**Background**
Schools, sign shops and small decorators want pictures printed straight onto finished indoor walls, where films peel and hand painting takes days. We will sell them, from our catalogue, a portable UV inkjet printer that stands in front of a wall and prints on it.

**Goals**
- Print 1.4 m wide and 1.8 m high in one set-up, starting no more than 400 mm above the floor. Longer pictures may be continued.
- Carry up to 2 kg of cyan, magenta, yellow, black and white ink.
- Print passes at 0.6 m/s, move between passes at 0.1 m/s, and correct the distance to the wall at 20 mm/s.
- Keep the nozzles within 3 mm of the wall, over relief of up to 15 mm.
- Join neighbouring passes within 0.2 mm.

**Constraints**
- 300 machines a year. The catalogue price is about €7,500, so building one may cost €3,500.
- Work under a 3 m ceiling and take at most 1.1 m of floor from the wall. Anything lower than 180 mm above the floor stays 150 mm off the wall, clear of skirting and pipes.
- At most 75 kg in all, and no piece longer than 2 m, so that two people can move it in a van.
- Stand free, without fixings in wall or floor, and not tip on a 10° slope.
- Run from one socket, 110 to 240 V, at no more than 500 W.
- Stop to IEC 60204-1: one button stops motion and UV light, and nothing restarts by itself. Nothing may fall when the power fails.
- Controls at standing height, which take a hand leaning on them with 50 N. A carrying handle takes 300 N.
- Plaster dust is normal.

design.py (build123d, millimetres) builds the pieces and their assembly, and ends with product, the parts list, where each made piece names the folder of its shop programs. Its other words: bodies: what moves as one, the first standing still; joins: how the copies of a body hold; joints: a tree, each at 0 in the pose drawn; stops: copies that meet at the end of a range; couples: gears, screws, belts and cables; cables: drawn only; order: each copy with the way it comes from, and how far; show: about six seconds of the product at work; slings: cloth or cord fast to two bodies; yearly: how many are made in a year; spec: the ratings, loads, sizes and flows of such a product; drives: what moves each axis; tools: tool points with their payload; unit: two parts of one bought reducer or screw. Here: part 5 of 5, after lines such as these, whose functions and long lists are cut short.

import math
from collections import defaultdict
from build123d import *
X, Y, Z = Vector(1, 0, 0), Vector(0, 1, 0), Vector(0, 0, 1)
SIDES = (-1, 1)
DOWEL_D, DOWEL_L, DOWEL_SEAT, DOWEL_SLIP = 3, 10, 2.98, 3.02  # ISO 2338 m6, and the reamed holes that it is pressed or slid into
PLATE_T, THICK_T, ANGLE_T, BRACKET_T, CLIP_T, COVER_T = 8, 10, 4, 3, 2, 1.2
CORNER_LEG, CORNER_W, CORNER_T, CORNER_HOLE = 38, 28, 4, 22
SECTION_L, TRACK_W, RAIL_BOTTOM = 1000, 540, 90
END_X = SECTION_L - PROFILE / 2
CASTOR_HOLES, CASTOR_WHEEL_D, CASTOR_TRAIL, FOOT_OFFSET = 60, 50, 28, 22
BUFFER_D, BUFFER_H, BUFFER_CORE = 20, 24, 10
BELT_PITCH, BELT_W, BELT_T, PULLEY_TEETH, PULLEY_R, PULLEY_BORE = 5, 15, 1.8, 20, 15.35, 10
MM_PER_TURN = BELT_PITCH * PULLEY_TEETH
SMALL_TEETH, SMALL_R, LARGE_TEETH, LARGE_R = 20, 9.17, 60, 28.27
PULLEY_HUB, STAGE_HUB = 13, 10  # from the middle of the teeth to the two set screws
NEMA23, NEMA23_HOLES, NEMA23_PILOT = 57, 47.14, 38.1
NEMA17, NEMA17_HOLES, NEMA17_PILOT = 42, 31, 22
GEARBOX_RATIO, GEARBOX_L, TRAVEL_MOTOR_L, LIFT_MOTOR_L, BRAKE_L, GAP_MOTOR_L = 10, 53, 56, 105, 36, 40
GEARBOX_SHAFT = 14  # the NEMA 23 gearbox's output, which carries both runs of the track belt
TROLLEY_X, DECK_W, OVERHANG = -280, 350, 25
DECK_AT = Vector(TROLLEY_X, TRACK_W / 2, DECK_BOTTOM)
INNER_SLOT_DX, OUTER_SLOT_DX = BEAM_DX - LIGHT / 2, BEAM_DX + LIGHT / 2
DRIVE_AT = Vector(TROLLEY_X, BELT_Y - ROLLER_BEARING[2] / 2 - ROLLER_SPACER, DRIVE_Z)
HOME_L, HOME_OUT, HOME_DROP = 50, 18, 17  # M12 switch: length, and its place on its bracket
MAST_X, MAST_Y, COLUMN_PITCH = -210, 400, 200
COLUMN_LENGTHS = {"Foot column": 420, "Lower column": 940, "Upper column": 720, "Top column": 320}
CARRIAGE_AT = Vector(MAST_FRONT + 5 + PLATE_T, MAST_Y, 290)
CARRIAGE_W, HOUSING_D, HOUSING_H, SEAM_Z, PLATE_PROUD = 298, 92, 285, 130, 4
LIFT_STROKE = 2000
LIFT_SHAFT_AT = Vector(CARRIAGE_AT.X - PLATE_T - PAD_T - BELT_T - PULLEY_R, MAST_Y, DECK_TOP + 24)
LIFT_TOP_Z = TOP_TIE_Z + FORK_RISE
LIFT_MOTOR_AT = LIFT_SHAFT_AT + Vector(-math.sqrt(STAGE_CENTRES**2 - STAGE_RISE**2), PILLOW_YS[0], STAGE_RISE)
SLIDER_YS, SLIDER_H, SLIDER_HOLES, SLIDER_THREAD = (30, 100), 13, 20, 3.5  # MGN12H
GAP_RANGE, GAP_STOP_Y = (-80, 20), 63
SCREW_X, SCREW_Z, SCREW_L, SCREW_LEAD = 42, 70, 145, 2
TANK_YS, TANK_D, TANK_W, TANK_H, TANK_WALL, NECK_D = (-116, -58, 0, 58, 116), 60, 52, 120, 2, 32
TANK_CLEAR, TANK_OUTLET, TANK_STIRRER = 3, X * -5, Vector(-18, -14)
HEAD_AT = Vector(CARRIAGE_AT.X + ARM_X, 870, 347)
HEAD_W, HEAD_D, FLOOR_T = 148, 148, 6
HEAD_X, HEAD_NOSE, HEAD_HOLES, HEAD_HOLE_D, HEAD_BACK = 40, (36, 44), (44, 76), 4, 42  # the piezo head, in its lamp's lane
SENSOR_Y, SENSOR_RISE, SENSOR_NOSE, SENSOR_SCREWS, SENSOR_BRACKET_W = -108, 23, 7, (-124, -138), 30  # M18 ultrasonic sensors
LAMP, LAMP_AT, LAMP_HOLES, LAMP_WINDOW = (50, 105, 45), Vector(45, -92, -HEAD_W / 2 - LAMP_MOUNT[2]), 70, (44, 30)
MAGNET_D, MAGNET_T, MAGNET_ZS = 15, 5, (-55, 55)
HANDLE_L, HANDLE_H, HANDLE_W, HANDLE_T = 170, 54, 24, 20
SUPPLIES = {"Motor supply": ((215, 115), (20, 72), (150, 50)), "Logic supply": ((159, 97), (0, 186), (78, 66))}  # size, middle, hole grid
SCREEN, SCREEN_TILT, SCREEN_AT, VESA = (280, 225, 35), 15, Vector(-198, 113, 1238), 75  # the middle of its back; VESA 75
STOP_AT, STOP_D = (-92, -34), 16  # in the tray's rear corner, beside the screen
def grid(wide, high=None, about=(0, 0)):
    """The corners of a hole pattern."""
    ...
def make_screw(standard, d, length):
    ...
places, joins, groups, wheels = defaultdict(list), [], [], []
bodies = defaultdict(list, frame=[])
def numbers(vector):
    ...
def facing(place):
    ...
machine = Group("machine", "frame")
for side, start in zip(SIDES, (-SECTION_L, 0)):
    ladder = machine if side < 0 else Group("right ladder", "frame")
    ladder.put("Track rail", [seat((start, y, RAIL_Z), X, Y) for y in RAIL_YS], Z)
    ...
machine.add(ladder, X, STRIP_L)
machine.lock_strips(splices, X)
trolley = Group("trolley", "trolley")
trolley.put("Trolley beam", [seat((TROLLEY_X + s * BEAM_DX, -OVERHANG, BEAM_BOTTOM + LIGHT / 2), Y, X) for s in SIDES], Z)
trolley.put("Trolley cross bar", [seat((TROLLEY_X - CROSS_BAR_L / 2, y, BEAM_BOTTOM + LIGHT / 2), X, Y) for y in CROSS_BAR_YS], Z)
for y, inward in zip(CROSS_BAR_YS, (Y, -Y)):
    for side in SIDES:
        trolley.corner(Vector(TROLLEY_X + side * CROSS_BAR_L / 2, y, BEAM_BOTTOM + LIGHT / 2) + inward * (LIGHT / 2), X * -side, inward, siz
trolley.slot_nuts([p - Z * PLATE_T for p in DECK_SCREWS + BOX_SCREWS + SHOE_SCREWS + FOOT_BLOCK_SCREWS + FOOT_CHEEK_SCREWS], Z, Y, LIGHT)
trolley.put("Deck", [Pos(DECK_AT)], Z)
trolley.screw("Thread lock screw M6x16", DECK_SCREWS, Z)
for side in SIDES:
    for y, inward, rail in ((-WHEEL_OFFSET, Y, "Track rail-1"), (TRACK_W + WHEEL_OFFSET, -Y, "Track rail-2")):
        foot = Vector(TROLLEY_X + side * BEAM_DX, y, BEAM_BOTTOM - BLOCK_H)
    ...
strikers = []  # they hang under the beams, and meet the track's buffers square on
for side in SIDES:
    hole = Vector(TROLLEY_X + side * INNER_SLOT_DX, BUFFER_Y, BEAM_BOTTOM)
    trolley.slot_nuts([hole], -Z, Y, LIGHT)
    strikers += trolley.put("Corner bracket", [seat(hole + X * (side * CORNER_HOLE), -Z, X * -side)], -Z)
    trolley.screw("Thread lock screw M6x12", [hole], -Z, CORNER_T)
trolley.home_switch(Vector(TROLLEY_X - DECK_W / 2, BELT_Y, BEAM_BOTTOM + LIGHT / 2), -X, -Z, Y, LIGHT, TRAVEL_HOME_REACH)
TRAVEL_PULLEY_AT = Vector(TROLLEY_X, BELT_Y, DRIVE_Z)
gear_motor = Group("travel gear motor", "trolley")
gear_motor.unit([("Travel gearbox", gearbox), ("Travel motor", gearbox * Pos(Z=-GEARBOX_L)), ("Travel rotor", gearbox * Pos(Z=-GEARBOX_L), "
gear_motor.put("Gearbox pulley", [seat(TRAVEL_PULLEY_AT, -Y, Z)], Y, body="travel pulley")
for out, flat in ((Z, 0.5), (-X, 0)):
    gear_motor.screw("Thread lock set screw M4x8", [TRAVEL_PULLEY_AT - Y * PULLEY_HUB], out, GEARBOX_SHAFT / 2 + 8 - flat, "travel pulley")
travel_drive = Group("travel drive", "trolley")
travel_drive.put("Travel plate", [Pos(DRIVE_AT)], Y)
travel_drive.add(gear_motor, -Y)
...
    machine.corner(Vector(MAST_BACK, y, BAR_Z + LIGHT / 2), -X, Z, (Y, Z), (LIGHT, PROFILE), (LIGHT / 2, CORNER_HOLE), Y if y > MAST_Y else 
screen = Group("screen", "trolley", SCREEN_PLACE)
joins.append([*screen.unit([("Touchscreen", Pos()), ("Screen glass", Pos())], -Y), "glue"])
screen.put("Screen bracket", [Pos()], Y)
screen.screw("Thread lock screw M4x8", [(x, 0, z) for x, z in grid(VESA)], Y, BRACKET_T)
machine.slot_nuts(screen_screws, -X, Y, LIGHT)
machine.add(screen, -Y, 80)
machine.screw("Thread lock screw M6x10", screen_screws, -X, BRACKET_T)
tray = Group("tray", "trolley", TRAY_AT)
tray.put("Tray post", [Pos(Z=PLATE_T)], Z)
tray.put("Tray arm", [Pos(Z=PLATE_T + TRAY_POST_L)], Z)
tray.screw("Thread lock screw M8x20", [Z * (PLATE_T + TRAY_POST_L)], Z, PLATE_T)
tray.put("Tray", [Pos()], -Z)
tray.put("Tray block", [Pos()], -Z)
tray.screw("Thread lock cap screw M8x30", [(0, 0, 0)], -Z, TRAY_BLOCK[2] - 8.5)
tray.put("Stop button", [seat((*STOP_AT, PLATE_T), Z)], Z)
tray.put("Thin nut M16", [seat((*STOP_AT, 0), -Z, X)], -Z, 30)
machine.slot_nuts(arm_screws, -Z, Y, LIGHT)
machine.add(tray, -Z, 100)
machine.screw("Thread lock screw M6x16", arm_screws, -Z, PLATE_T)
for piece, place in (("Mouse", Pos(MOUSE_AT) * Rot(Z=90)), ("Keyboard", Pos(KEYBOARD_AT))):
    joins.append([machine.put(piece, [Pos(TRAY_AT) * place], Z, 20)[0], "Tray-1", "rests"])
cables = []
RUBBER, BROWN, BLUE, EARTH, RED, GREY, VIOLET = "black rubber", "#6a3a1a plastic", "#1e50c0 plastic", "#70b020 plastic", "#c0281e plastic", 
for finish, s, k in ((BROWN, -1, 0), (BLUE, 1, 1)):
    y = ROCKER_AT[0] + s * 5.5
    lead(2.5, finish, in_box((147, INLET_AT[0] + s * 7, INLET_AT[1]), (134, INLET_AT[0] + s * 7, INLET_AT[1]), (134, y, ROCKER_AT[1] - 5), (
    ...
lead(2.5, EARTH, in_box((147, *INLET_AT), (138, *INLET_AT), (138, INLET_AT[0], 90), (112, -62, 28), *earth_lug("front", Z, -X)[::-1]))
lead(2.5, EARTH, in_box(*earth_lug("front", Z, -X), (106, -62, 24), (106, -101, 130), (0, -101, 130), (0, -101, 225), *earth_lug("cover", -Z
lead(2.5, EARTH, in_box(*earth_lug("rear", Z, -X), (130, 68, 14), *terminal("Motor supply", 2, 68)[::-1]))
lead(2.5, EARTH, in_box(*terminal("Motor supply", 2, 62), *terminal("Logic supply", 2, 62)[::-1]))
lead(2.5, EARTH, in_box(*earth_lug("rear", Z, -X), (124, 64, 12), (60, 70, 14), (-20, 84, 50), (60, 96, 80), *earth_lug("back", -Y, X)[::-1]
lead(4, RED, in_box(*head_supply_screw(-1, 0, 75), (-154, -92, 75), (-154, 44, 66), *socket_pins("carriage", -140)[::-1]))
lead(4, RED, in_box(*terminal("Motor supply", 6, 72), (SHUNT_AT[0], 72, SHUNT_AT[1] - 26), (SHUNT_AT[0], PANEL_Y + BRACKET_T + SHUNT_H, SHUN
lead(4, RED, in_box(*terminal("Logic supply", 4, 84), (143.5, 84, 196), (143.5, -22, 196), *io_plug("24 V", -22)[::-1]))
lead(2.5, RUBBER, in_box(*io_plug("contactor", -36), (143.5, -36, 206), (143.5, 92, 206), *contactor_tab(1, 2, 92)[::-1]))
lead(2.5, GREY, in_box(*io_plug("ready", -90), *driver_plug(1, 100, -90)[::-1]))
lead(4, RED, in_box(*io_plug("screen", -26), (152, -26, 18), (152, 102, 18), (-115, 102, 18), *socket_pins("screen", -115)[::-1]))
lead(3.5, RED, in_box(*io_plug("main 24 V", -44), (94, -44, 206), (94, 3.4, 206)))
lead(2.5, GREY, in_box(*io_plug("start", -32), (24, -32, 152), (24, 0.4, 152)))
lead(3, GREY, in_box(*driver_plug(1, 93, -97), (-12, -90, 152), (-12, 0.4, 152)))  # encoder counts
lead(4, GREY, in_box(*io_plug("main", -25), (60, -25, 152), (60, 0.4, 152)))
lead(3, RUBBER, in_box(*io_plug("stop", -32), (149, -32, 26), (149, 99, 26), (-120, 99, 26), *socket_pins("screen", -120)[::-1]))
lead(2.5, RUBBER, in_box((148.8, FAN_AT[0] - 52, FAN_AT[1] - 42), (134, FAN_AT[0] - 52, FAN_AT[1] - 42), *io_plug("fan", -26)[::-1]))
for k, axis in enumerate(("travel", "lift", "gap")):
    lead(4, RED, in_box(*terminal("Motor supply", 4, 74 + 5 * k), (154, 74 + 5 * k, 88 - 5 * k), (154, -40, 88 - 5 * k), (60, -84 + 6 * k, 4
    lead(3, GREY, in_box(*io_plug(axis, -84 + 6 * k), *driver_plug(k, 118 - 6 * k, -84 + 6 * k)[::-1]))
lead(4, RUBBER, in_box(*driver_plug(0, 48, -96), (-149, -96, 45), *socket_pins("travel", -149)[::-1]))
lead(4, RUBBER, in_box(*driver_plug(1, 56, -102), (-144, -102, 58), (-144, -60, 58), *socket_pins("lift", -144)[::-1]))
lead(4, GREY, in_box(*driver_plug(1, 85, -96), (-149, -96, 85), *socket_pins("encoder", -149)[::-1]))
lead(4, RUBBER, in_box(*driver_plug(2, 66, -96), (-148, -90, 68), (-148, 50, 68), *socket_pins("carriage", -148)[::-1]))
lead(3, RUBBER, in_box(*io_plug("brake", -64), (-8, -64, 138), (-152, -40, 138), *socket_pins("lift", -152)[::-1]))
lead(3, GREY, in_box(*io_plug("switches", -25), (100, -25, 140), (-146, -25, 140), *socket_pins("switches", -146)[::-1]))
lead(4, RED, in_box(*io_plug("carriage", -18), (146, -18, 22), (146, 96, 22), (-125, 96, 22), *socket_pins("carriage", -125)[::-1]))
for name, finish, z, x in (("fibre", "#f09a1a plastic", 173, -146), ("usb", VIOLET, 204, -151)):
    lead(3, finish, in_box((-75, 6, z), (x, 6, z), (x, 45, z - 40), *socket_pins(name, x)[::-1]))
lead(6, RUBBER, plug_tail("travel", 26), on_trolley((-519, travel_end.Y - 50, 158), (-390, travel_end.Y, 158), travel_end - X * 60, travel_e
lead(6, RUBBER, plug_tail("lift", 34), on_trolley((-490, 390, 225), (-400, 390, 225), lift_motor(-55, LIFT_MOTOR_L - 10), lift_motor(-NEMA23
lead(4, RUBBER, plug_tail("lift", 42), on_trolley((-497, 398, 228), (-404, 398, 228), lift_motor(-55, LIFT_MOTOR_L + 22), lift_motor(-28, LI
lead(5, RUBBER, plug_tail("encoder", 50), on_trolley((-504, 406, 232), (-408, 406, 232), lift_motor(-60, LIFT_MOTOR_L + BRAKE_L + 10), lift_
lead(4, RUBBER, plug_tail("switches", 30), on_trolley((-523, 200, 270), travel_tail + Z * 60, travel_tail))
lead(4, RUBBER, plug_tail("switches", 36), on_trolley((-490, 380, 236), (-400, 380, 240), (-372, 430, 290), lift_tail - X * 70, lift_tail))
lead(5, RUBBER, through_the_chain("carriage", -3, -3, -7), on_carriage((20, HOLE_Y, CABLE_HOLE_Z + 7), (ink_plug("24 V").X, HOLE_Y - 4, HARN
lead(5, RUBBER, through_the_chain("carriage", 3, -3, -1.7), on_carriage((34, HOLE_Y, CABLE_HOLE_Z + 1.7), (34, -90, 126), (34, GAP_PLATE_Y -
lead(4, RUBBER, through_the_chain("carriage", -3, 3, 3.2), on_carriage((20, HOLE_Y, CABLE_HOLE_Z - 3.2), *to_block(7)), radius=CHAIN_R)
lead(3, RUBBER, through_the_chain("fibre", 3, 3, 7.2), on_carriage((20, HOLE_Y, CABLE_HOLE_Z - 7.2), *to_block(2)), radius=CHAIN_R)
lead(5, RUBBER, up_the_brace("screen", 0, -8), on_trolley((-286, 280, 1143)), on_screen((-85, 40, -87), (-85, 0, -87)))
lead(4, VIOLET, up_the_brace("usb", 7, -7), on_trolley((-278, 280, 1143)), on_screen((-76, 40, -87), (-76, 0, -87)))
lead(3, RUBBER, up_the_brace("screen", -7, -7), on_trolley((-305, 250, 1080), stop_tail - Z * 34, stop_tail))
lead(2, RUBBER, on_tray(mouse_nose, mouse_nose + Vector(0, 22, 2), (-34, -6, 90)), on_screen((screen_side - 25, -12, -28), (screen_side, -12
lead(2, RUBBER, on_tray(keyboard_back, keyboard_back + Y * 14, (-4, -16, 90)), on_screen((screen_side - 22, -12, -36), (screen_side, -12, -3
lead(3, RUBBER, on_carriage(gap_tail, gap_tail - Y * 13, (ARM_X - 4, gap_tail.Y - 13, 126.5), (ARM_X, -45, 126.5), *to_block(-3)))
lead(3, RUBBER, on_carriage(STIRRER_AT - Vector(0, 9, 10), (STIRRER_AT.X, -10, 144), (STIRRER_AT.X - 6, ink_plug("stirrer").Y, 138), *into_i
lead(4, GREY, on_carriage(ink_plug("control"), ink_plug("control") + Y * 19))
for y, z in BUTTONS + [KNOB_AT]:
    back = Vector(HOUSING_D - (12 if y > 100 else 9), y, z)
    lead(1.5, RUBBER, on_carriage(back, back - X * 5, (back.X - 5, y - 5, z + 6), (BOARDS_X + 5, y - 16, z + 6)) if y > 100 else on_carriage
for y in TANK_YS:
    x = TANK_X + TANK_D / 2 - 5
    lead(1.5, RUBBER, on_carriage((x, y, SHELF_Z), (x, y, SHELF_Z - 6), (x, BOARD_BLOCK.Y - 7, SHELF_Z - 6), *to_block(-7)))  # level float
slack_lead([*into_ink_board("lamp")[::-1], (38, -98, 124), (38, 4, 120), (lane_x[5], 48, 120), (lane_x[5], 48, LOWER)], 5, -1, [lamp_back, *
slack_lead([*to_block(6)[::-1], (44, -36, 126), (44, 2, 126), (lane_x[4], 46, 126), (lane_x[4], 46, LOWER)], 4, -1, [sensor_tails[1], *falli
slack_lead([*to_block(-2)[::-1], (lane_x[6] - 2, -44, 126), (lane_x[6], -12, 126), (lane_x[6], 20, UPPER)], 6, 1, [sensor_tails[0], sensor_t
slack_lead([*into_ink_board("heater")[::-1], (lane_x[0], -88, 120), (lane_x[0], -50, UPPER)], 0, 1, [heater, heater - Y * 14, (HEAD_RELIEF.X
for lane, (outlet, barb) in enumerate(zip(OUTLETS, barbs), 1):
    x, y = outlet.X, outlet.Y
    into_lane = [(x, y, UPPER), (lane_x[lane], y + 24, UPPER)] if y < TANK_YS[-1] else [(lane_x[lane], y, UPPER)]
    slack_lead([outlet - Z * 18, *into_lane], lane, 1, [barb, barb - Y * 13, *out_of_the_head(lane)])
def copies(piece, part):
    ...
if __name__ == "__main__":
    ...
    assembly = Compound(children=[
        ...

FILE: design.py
        *copies("Thread lock cap screw M3x8", make_screw("ISO4762", 3, 8)),  # Thread lock cap screw M3x8
        *copies("Thread lock cap screw M3x10", make_screw("ISO4762", 3, 10)),  # Thread lock cap screw M3x10
        *copies("Thread lock cap screw M4x12", make_screw("ISO4762", 4, 12)),  # Thread lock cap screw M4x12
        *copies("Thread lock cap screw M4x16", make_screw("ISO4762", 4, 16)),  # Thread lock cap screw M4x16
        *copies("Thread lock cap screw M4x30", make_screw("ISO4762", 4, 30)),  # Thread lock cap screw M4x30
        *copies("Thread lock cap screw M5x12", make_screw("ISO4762", 5, 12)),  # Thread lock cap screw M5x12
        *copies("Thread lock cap screw M5x14", make_screw("ISO4762", 5, 14)),  # Thread lock cap screw M5x14
        *copies("Thread lock cap screw M6x25", make_screw("ISO4762", 6, 25)),  # Thread lock cap screw M6x25
        *copies("Thread lock cap screw M6x35", make_screw("ISO4762", 6, 35)),  # Thread lock cap screw M6x35
        *copies("Thread lock cap screw M6x40", make_screw("ISO4762", 6, 40)),  # Thread lock cap screw M6x40
        *copies("Thread lock cap screw M6x50", make_screw("ISO4762", 6, 50)),  # Thread lock cap screw M6x50
        *copies("Thread lock cap screw M6x55", make_screw("ISO4762", 6, 55)),  # Thread lock cap screw M6x55
        *copies("Thread lock cap screw M6x75", make_screw("ISO4762", 6, 75)),  # Thread lock cap screw M6x75
        *copies("Thread lock cap screw M8x25", make_screw("ISO4762", 8, 25)),  # Thread lock cap screw M8x25
        *copies("Thread lock cap screw M8x30", make_screw("ISO4762", 8, 30)),  # Thread lock cap screw M8x30
        *copies("Thread lock cap screw M8x40", make_screw("ISO4762", 8, 40)),  # Thread lock cap screw M8x40
        *copies("Thread lock screw M3x6", make_screw("ISO7380", 3, 6)),  # Thread lock screw M3x6
        *copies("Thread lock screw M3x16", make_screw("ISO7380", 3, 16)),  # Thread lock screw M3x16
        *copies("Thread lock screw M4x6", make_screw("ISO7380", 4, 6)),  # Thread lock screw M4x6
        *copies("Thread lock screw M4x8", make_screw("ISO7380", 4, 8)),  # Thread lock screw M4x8
        *copies("Thread lock screw M4x12", make_screw("ISO7380", 4, 12)),  # Thread lock screw M4x12
        *copies("Thread lock screw M4x35", make_screw("ISO7380", 4, 35)),  # Thread lock screw M4x35
        *copies("Thread lock screw M6x10", make_screw("ISO7380", 6, 10)),  # Thread lock screw M6x10
        *copies("Thread lock screw M6x12", make_screw("ISO7380", 6, 12)),  # Thread lock screw M6x12
        *copies("Thread lock screw M6x16", make_screw("ISO7380", 6, 16)),  # Thread lock screw M6x16
        *copies("Thread lock screw M6x20", make_screw("ISO7380", 6, 20)),  # Thread lock screw M6x20
        *copies("Thread lock screw M8x20", make_screw("ISO7380", 8, 20)),  # Thread lock screw M8x20
        *copies("Thread lock set screw M3x8", make_screw("ISO4026", 3, 8)),  # Thread lock set screw M3x8
        *copies("Thread lock set screw M4x8", make_screw("ISO4026", 4, 8)),  # Thread lock set screw M4x8
        *copies("Thread lock set screw M6x10", make_screw("ISO4026", 6, 10)),  # Thread lock set screw M6x10
    ])


def made(material, finish, *names):
    return {name: {"folder": name.lower().replace(" ", "_"), "material": material, "finish": finish} for name in names}


def bought(name, material, finish, grams, *threads, **more):
    return {"bought": name, "material": material, "finish": finish, "grams": grams, **({"threads": [t for group in threads for t in group]} if threads else {}), **more}


def threads(male, d, pitch, starts, way, length):
    return [{"male": male, "d": d, "pitch": pitch, "from": numbers(Vector(p)), "to": numbers(Vector(p) + way * length)} for p in starts]


def hub_threads(bore, z):
    return [t for way in (X, Y) for t in threads(FEMALE, 4, 0.7, [way * (bore / 2) + Z * z], way, 7.5)]


def hinge(name, on, at, axis):
    return {"name": name, "type": "hinge", "on": on, "moves": name, "at": numbers(at), "axis": numbers(axis)}


MALE, FEMALE, ORIGIN = True, False, [(0, 0, 0)]
BRONZE, BLACK, WHITE, ZINC, DARK = "#4a3b1c anodised", "black anodised", "white paint", "zinc steel", "black plastic"
# All screws come with a thread-lock patch, but for those of the joint strips, which are undone at each move
SCREWS = {"Thread lock screw": "ISO7380", "Thread lock cap screw": "ISO4762", "Thread lock set screw": "ISO4026", "Set screw": "ISO4026"}
CASTOR = "swivel castor 50 mm with M10 levelling foot and lock nut"  # the track stands on the feet, so swivel and wheel are drawn still
BUFFER, YELLOW_BUFFER = (f"{colour} rubber stop 20 x 24 on a steel bush for M6" for colour in ("black", "yellow"))
GEAR_MOTOR = "planetary gearbox 10:1, output shaft 14 mm for 700 N radial, with NEMA 23 stepper motor 1.2 N m 3 A"
LIFT_MOTOR = "closed-loop stepper motor NEMA 23 3.1 N m 5 A with 1000-line encoder and 24 V spring-applied brake 2 N m"
GAP_MOTOR = "linear stepper motor NEMA 17 0.45 N m 1.5 A with integral lead screw Tr8x2, thrust bearings for 450 N and bronze flange nut"
TRACK_BELT = "open timing belt HTD 5M, 15 wide, aramid cord"
TOP_PULLEY = "idler pulley HTD 5M 20 teeth on two ball bearings"
GUIDE = "profile rail MGN12 220 long with two MGN12H blocks"
CHAIN = "drag chain 10 x 20 R28 with end links and strain relief combs"
LAMP_UNIT = "UV LED curing lamp 395 nm 24 V 60 W with quartz window and dimming knob"
HEAD_DRIVER = "print head carriage board 42 V 30 W with fibre receiver and fault display"
PANEL_PC = "panel computer 11 inch touchscreen 24 V 25 W, VESA 75"
FAN_UNIT, SWITCH = "fan 120 x 25, 24 V 4 W", "rocker switch, two poles, 250 V 16 A"  # impeller and rocker are drawn still
TANK_THREADS = threads(MALE, 10, 1, [TANK_OUTLET], -Z, 9) + threads(MALE, NECK_D, 3, [Z * (TANK_H + 34)], -Z, 18)
SOCKET_THREADS = threads(MALE, 16, 1, ORIGIN, -Z, 8) + threads(MALE, 16, 1, [Z * 8], -Z, 6)
PULLEY_TURN = 360 / MM_PER_TURN  # degrees of a 20-tooth pulley for each millimetre
TRAVEL_END = END_X - BUFFER_D / 2 - INNER_SLOT_DX - CORNER_HOLE
TRAVEL_RANGE = [-TRAVEL_END - TROLLEY_X, TRAVEL_END - TROLLEY_X]

product = {
    "name": "Rail-guided vertical UV wall printer",
    "yearly": 300,
    "pieces": {
        **made("aluminium 6063-T6", BRONZE, "Track rail", "Cross member", *COLUMN_LENGTHS, "Brace"),
        **made("aluminium 6063-T6", BLACK, "Trolley beam", "Trolley cross bar", "Screen bar", "Tray post"),
        **made("aluminium 6061-T6", BLACK, "Foot block", "Foot cheek", "Tray arm", "Tray", "Tray block"),
        **made("aluminium 6061-T6", BLACK, "Belt pad", "Belt clamp", "Tension clamp", "Jack plate", "Deck", "Travel plate", "Bearing block", "Lift motor plate", "Carriage plate", "Gap motor plate", "Head arm", "Nut block", "Head plate", "Head floor"),
        **made("aluminium 6061-T6", "aluminium", "Roller block", "Mast tie", "Top tie", "Pulley fork", "Capping plate", "Lamp mount"),
        **made("aluminium 5052-H32", WHITE, "Hinge plate"),
        **made("aluminium 5052-H32", BLACK, "Brace shoe", "Tank shelf"),
        **made("aluminium 5052-H32", "aluminium", "Inner panel", "Cable keeper"),
        **made("steel DC01", WHITE, "Box chassis", "Box cover", "Handle channel", "Box back", "Tank cover", "Tank back", "Tank lid", "Board cover", "Head cover"),
        **made("structural steel S355", WHITE, "Sensor bracket"),
        **made("steel DC01", "black paint", "Damper holder", "Drive guard", "Guard front"),
        **made("structural steel S355", "black paint", "Screen bracket"),
        **made("structural steel S355", ZINC, "Switch bracket"),
        **made("mild steel S235", ZINC, "Joint strip"),
        **made("free-cutting steel 11SMnPb30", ZINC, "Roller spacer", "Wheel spacer", "Wheel pillar", "Eccentric bush"),
        **made("steel C45", "blackened steel", "Lift shaft"),
        **made("stainless steel 303", "steel", "Skew eccentric"),
        **made("PETG", DARK, "Strain relief"),
        **made("acetal (POM)", "white plastic", "Roller", "Cap pin"),
        **made("acetal (POM)", DARK, "Guide wheel"),
        **made("FR4", "green plastic", "IO board", "Ink board"),
        "Slot nut": bought("self-holding hammer nut M6 for slot 8, with spring ring", "steel", ZINC, 3, threads(FEMALE, 6, 1, [Z * 2.2], -Z, 5.2)),
        "Heavy washer M6": bought("heavy washer DIN 7349 M6", "steel", ZINC, 4.5),
        "Wheel shim": bought("precision shim 6 x 10 x 1", "steel", "steel", 0.4),
        "Cover post": bought("hexagon spacer M3 x 70, male and female", "brass", "chrome", 15, threads(MALE, 3, 0.5, ORIGIN, -Z, 6), threads(FEMALE, 3, 0.5, [Z * ((HEAD_W - PLATE_T) / 2)], -Z, 8)),
        "Earth lock washer": bought("serrated lock washer DIN 6798 M4", "steel", ZINC, 0.2),
        "Earth stud": bought("earthing weld stud M4 x 10 with a flange of 9", "steel", "steel", 1.3, threads(MALE, 4, 0.7, [Z * 10], -Z, 9.2)),
        "Earth lug": bought("crimp ring lug M4, 2.5 mm2", "copper", "steel", 1),
        "Corner bracket": bought("die-cast corner bracket 38 x 38 x 28 for slot 8", "aluminium", "black paint", 30),
        "Castor plate": bought(CASTOR, "steel", ZINC, 80),
        "Castor fork": bought(CASTOR, "steel", ZINC, 90, threads(FEMALE, 10, 1.5, [(-FOOT_OFFSET, 0, -36)], Z, 10)),
        "Castor wheel": bought(CASTOR, "PA6", DARK, 40),
        "Levelling foot": bought(CASTOR, "steel", "chrome", 70, threads(MALE, 10, 1.5, [Z * (RAIL_BOTTOM - 18)], -Z, 50)),
        "Buffer": bought(BUFFER, "rubber", "black rubber", 6),
        "Buffer core": bought(BUFFER, "steel", ZINC, 11),
        "Lower stop": bought(YELLOW_BUFFER, "rubber", "#e8c020 plastic", 6),
        "Lower stop core": bought(YELLOW_BUFFER, "steel", ZINC, 11),
        "Cable clip": bought("twist-in cable clip for slot 8, for bundles to 26", "PA6", DARK, 3),
        "Cable bush": bought("snap-in cable bush for a hole of 26", "PA6", DARK, 2),
        "Edge strip": bought("rubber edge strip for sheet of 2 mm", "rubber EPDM", "black rubber", 2),
        "Home switch": bought("inductive home switch M12, flush, 4 mm on all metals, 24 V PNP", "brass", "chrome", 35, threads(MALE, 12, 1, ORIGIN, Z, HOME_L)),
        "Drive pulley": bought("timing pulley HTD 5M 20 teeth, bore 10", "aluminium", "aluminium", 40, hub_threads(PULLEY_BORE, PULLEY_HUB)),
        "Gearbox pulley": bought("timing pulley HTD 5M 20 teeth, bore 14", "aluminium", "aluminium", 38, hub_threads(GEARBOX_SHAFT, PULLEY_HUB)),
        "Motor pulley": bought("timing pulley 3GT, 3 mm pitch, 20 teeth, bore 8", "aluminium", "aluminium", 15, hub_threads(8, STAGE_HUB)),
        "Large pulley": bought("timing pulley 3GT, 3 mm pitch, 60 teeth, bore 10", "aluminium", "aluminium", 80, hub_threads(PULLEY_BORE, STAGE_HUB)),
        "Top pulley": bought(TOP_PULLEY, "aluminium", "aluminium", 30),
        "Top pulley hub": bought(TOP_PULLEY, "steel", "steel", 10),
        "Track belt": bought(TRACK_BELT, "TPU", "black rubber", 130),
        "Track belt loop": bought(TRACK_BELT, "TPU", "black rubber", 6),
        "Lift belt": bought("open timing belt HTD 5M, 15 wide, steel cord, 4800 long", "TPU", "black rubber", 300),
        "Stage belt": bought("timing belt 300-3GT, 3 mm pitch, 9 wide", "rubber", "black rubber", 8),
        "Travel motor": bought(GEAR_MOTOR, "steel", "black paint", 520),
        "Travel rotor": bought(GEAR_MOTOR, "steel", "steel", 200),
        "Travel gearbox": bought(GEAR_MOTOR, "steel", "aluminium", 560, threads(FEMALE, 5, 0.8, [(x, y, 0) for x, y in grid(NEMA23_HOLES)], -Z, 10)),
        "Travel output": bought(GEAR_MOTOR, "steel", "steel", 205),
        "Lift motor": bought(LIFT_MOTOR, "steel", "black paint", 1100),
        "Lift rotor": bought(LIFT_MOTOR, "steel", "steel", 450),
        "Lift brake": bought(LIFT_MOTOR, "steel", "steel", 400),
        "Lift encoder": bought(LIFT_MOTOR, "ABS", DARK, 60),
        "Gap motor": bought(GAP_MOTOR, "steel", "black paint", 210, threads(FEMALE, 3, 0.5, [(x, y, 0) for x, y in grid(NEMA17_HOLES)], -Z, 5)),
        "Gap rotor": bought(GAP_MOTOR, "steel", "steel", 65),
        "Lead screw": bought(GAP_MOTOR, "stainless steel", "steel", 60),
        "Lead nut": bought(GAP_MOTOR, "bronze", "brass", 13),
        "Guide rail": bought(GUIDE, "steel", "steel", 143),
        "Guide block": bought(GUIDE, "steel", "steel", 54, threads(FEMALE, 3, 0.5, [(x, y, SLIDER_H) for x, y in grid(SLIDER_HOLES)], -Z, SLIDER_THREAD)),
        "Drag chain": bought(CHAIN, "PA6", DARK, 220),
        "Drag chain end": bought(CHAIN, "PA6", DARK, 15),
        "Ink tank": bought("UV ink tank 300 ml, opaque, with level float", "HDPE", DARK, 60, TANK_THREADS),
        "White tank": bought("UV ink tank 300 ml, opaque, with level float and stirrer port", "HDPE", DARK, 62, TANK_THREADS, threads(FEMALE, 10, 1, [TANK_STIRRER], Z, 8)),
        "Tank cap": bought("vented tank cap 32", "PP", DARK, 10, threads(FEMALE, NECK_D, 3, ORIGIN, Z, 17)),
        "Stirrer": bought("ink stirrer 24 V 1 W with paddle and suppressor", "stainless steel", "steel", 30, threads(MALE, 10, 1, ORIGIN, Z, 10)),
        "Stirrer seal": {"bought": "ORING 10x1.5", "material": "rubber EPDM"},
        "Print head": bought("piezo print head, 3 pl, six channels, 42 V", "PPS-GF40", DARK, 100),
        "Head heater": bought("adhesive head heater 24 V 10 W with thermistor and thermal fuse", "silicone", "#c0502a plastic", 5),
        "Damper": bought("UV ink damper with filter and pressure-regulating valve", "PP", DARK, 8),
        "Ink splitter": bought("UV ink splitter, one to two", "PP", DARK, 2),
        "Flat cable": bought("flat flexible cable, high-flex, 31 ways, 1 mm pitch, 400 long", "PET", "white plastic", 6, flexible=True),
        "UV lamp": bought(LAMP_UNIT, "aluminium", BLACK, 320, threads(FEMALE, 4, 0.7, [Y * (s * LAMP_HOLES / 2) for s in SIDES], -Z, 11)),
        "Lamp window": bought(LAMP_UNIT, "glass", "clear", 5),
        "Lamp knob": bought(LAMP_UNIT, "ABS", "#e8c020 plastic", 6),
        "Ultrasonic sensor": bought("ultrasonic distance sensor M18, 30 to 300 mm, 24 V", "PBT-GF30", "#f09a1a plastic", 35, threads(MALE, 18, 1, [Z * SENSOR_NOSE], -Z, 58 + SENSOR_NOSE), threads(MALE, 12, 1, [Z * -66], Z, 8)),
        "Sensor plug": bought("sensor plug M12, keyed, four poles", "PA6", DARK, 10, threads(FEMALE, 12, 1, ORIGIN, Z, 6)),
        "Cap rubber": bought("nozzle cap with rubber lip, sponge and drain", "rubber EPDM", "black rubber", 6),
        "Cap port": bought("elbow M5 to female luer, opaque", "PP", DARK, 1, threads(MALE, 5, 0.8, ORIGIN, -Z, 4)),
        "Syringe": bought("priming syringe 20 ml, amber, with luer hose", "PP", "#b07020 plastic", 14),
        "Syringe clip": bought("self-adhesive pipe clip 22", "PA6", DARK, 3),
        "Carriage board": bought(HEAD_DRIVER, "FR4", "green plastic", 170),
        "Fault display": bought(HEAD_DRIVER, "ABS", "#2a2a34 plastic", 15),
        "Main board": bought("printer main board 24 V 8 W with USB 3.0, fibre port, encoder input and start contact", "FR4", "green plastic", 130),
        "Motor supply": bought("power supply 110-240 V to 42 V 350 W", "aluminium", "aluminium", 760, threads(FEMALE, 4, 0.7, [(x, y, 0) for x, y in grid(*SUPPLIES["Motor supply"][2])], Z, 5)),
        "Logic supply": bought("power supply 110-240 V to 24 V 150 W", "aluminium", "aluminium", 480, threads(FEMALE, 4, 0.7, [(x, y, 0) for x, y in grid(*SUPPLIES["Logic supply"][2])], Z, 5)),
        "Head supply": bought("encapsulated power supply 110-240 V to 42 V 60 W, class II, short-circuit proof", "PC", DARK, 220),
        "Contactor": bought("contactor, two poles, 250 V 25 A, coil 24 V 2 W", "PBT-GF30", DARK, 90),
        "Shunt regulator": bought("shunt regulator 46 V with braking resistor of 50 W", "aluminium", BLACK, 150),
        "Stepper driver": bought("stepper driver 20-50 V 5.6 A with encoder input and output and ready contact", "aluminium", "black paint", 280),
        "Fan": bought(FAN_UNIT, "PBT-GF30", DARK, 100),
        "Fan impeller": bought(FAN_UNIT, "PBT-GF30", DARK, 55),
        "Fan guard": bought("wire fan guard 120", "steel", "blackened steel", 40),
        "Mains switch": bought(SWITCH, "PA6", DARK, 12),
        "Rocker": bought(SWITCH, "PC", "#b01818 plastic", 2),
        "Mains inlet": bought("mains inlet IEC 60320 C14 with fuse 6.3 A", "PA6", DARK, 14),
        "Stop button": bought("latching stop button 16 mm, normally closed, 24 V 3 A", "PA6", RED, 15, threads(MALE, STOP_D, 1, ORIGIN, -Z, 28)),
        "Jog button": bought("push button 12 mm, 24 V", "PA6", DARK, 5, threads(MALE, 12, 1, ORIGIN, -Z, 12)),
        "Heater knob": bought("panel potentiometer 10k with knob", "aluminium", "aluminium", 8, threads(MALE, 12, 1, ORIGIN, -Z, 9)),
        "Socket": bought("panel socket GX16, keyed, 5 A", "zinc", "chrome", 10, SOCKET_THREADS),
        "Data socket": bought("round panel coupler 16 mm, keyed, for fibre or USB 3.0", "zinc", "chrome", 10, SOCKET_THREADS),
        "Data plug": bought("round plug 16 mm, keyed, for fibre or USB 3.0, with cord grip", "zinc", "chrome", 18, threads(FEMALE, 16, 1, ORIGIN, Z, 6)),
        "Plug": bought("cable plug GX16, keyed, with cord grip", "zinc", "chrome", 18, threads(FEMALE, 16, 1, ORIGIN, Z, 6)),
        "Handle": bought("bridge handle 170 with M6 inserts", "PA6-GF30", DARK, 95, threads(FEMALE, 6, 1, [X * (s * HANDLE_L / 2) for s in SIDES], Z, 14)),
        "Touchscreen": bought(PANEL_PC, "aluminium", "#303033 paint", 1500, threads(FEMALE, 4, 0.7, [(x, 0, z) for x, z in grid(VESA)], -Y, 8)),
        "Screen glass": bought(PANEL_PC, "glass", "#080a0b plastic", 120),
        "Mouse": bought("USB mouse", "ABS", DARK, 80),
        "Keyboard": bought("USB control keyboard, wedge case, 30 keys", "ABS", DARK, 140),
        **{f"{ring} ring {size}": {"bought": f"BEARING {size}"} for ring in ("Inner", "Outer") for size in (608, 626)},
        **{f"{ring} ring F6900": bought("flanged ball bearing F6900-2Z", "steel", "steel", grams) for ring, grams in (("Inner", 3), ("Outer", 8))},
        **{f"Thin nut M{d}": bought(f"panel nut M{d}x1", "brass", "chrome", grams, threads(FEMALE, d, 1, ORIGIN, Z, high)) for d, high, grams in ((10, 4, 3), (12, 4, 4), (16, 3, 2.5), (18, 4, 7))},
        **{name: {"bought": standard} for name, standard in (("Nut M4", "ISO4032 M4"), ("Lock nut M4", "ISO10511 M4"), ("Lock nut M6", "ISO7040 M6"), ("Press nut M3", "CLINCH M3"), ("Press nut M4", "CLINCH M4"), ("Press nut M6", "CLINCH M6"),
                                                             ("Dowel", f"ISO2338 {DOWEL_D}x{DOWEL_L}"), ("Tapping screw", "TAPPING 2.9x9.5"), ("Tapping screw long", "TAPPING 2.9x16"), ("Standoff M3x10", "STANDOFF M3x10"),
                                                             ("Standoff M3x25", "STANDOFF M3x25"), ("Stud M4x12", "STUD M4x12"), ("Magnet", f"MAGNET {MAGNET_D}x{MAGNET_T}"))},
        **{name: {"bought": f"{SCREWS[name.rpartition(' ')[0]]} {name.split()[-1]}"} for name in places if " screw M" in name},
    },
    "bodies": bodies,
    "joins": joins,

    "joints": [
        {"name": "travel", "type": "slide", "on": "frame", "moves": "trolley", "at": numbers(DECK_AT), "axis": [1, 0, 0], "range": TRAVEL_RANGE},
        {"name": "lift", "type": "slide", "on": "trolley", "moves": "carriage", "at": [MAST_X, MAST_Y, CARRIAGE_AT.Z + HOUSING_H / 2], "axis": [0, 0, 1], "range": [0, LIFT_STROKE]},
        {"name": "gap", "type": "slide", "on": "carriage", "moves": "head", "at": numbers(CARRIAGE_AT + Vector(SLIDER_H, sum(SLIDER_YS) / 2, SCREW_Z)), "axis": [0, 1, 0], "range": list(GAP_RANGE)},
        hinge("travel pulley", "trolley", TRAVEL_PULLEY_AT, Y),
        hinge("travel rotor", "trolley", DRIVE_AT - Y * (THICK_T + GEARBOX_L), Y),
        hinge("lift pulley", "trolley", LIFT_SHAFT_AT, Y),
        hinge("lift rotor", "trolley", LIFT_MOTOR_AT, Y),
        hinge("top pulley", "trolley", Vector(LIFT_SHAFT_AT.X, MAST_Y, LIFT_TOP_Z), Y),
        hinge("gap screw", "carriage", CARRIAGE_AT + GAP_MOTOR_AT, Y),
        *[hinge(name, on, at.position, facing(at)) for name, on, at, _, _ in wheels],
    ],
    "stops": [
        *[{"joint": "travel", "at": end, "between": pair} for end, *pair in zip(TRAVEL_RANGE, strikers, ("Buffer-1", "Buffer-2"))],
        {"joint": "lift", "at": 0, "between": ["Carriage plate-1", "Lower stop-1"]},
        {"joint": "lift", "at": LIFT_STROKE, "between": ["Carriage plate-1", "Buffer-3"]},
        *[{"joint": "gap", "at": end, "between": ["Head arm-1", "Wheel pillar-3"]} for end in GAP_RANGE],
    ],
    "couples": [
        {"follows": "travel pulley", "drive": "travel", "ratio": -PULLEY_TURN, "between": ["Gearbox pulley-1", "Track belt-1"], "belt": "Track belt loop-1"},  # the fixed belt lies over its top
        {"follows": "travel rotor", "drive": "travel pulley", "ratio": GEARBOX_RATIO, "between": ["Travel rotor-1", "Travel output-1"], "unit": True},
        {"follows": "lift pulley", "drive": "lift", "ratio": -PULLEY_TURN, "between": ["Drive pulley-1", lift_clamps[0]], "belt": "Lift belt-1"},
        {"follows": "top pulley", "drive": "lift pulley", "between": ["Top pulley-1", "Drive pulley-1"], "belt": "Lift belt-1"},
        {"follows": "lift rotor", "drive": "lift pulley", "ratio": LARGE_TEETH / SMALL_TEETH, "between": ["Motor pulley-1", "Large pulley-1"], "belt": "Stage belt-1"},
        {"follows": "gap screw", "drive": "gap", "ratio": -360 / SCREW_LEAD, "between": ["Lead screw-1", "Lead nut-1"], "unit": True},
        *[{"follows": name, "drive": "lift" if on == "carriage" else "travel", "between": [tyre, runs_on], "friction": True} for name, on, _, tyre, runs_on in wheels],
    ],
    "drives": [
        {"joint": "travel", "by": ["Travel motor-1", "Travel rotor-1"], "rated": 300, "peak": 600, "speed": 100},
        {"joint": "lift", "by": ["Lift motor-1", "Lift rotor-1"], "rated": 190, "peak": 380, "speed": 600, "brake": True},
        {"joint": "gap", "by": ["Gap motor-1", "Gap rotor-1"], "rated": 150, "peak": 300, "speed": 20},
    ],
    "tools": [{"on": "Print head-1", "at": numbers(HEAD_AT + X * HEAD_X), "payload_kg": 2}],  # the load is the ink, which rides in the tanks and not at the nozzles
    "slings": [[ribbon, "head", "carriage"] for ribbon in ribbons],
    "cables": cables,
    "order": groups + machine.steps,
    "show": [
        {"move": {"gap": -60}, "seconds": 0.5},
        {"move": {"travel": -300, "gap": 10}, "seconds": 1},
        {"move": {"lift": 1900}, "seconds": 1.5},
        {"move": {"travel": 150, "gap": -5}, "seconds": 0.7},
        {"move": {"lift": 150}, "seconds": 1.5},
        {"move": {"travel": 700, "lift": 1200, "gap": 5}, "seconds": 1.3},
    ],
    "spec": {
        "grams": 62000,
        "volts": 230,
        "watts": 500,
        "hot": {"Head heater-1": 45},
        "loads": [{"on": "Handle-1", "newtons": 300, "way": [0, 0, 1]}],  # three times the weight of the box, which it carries
    },
}
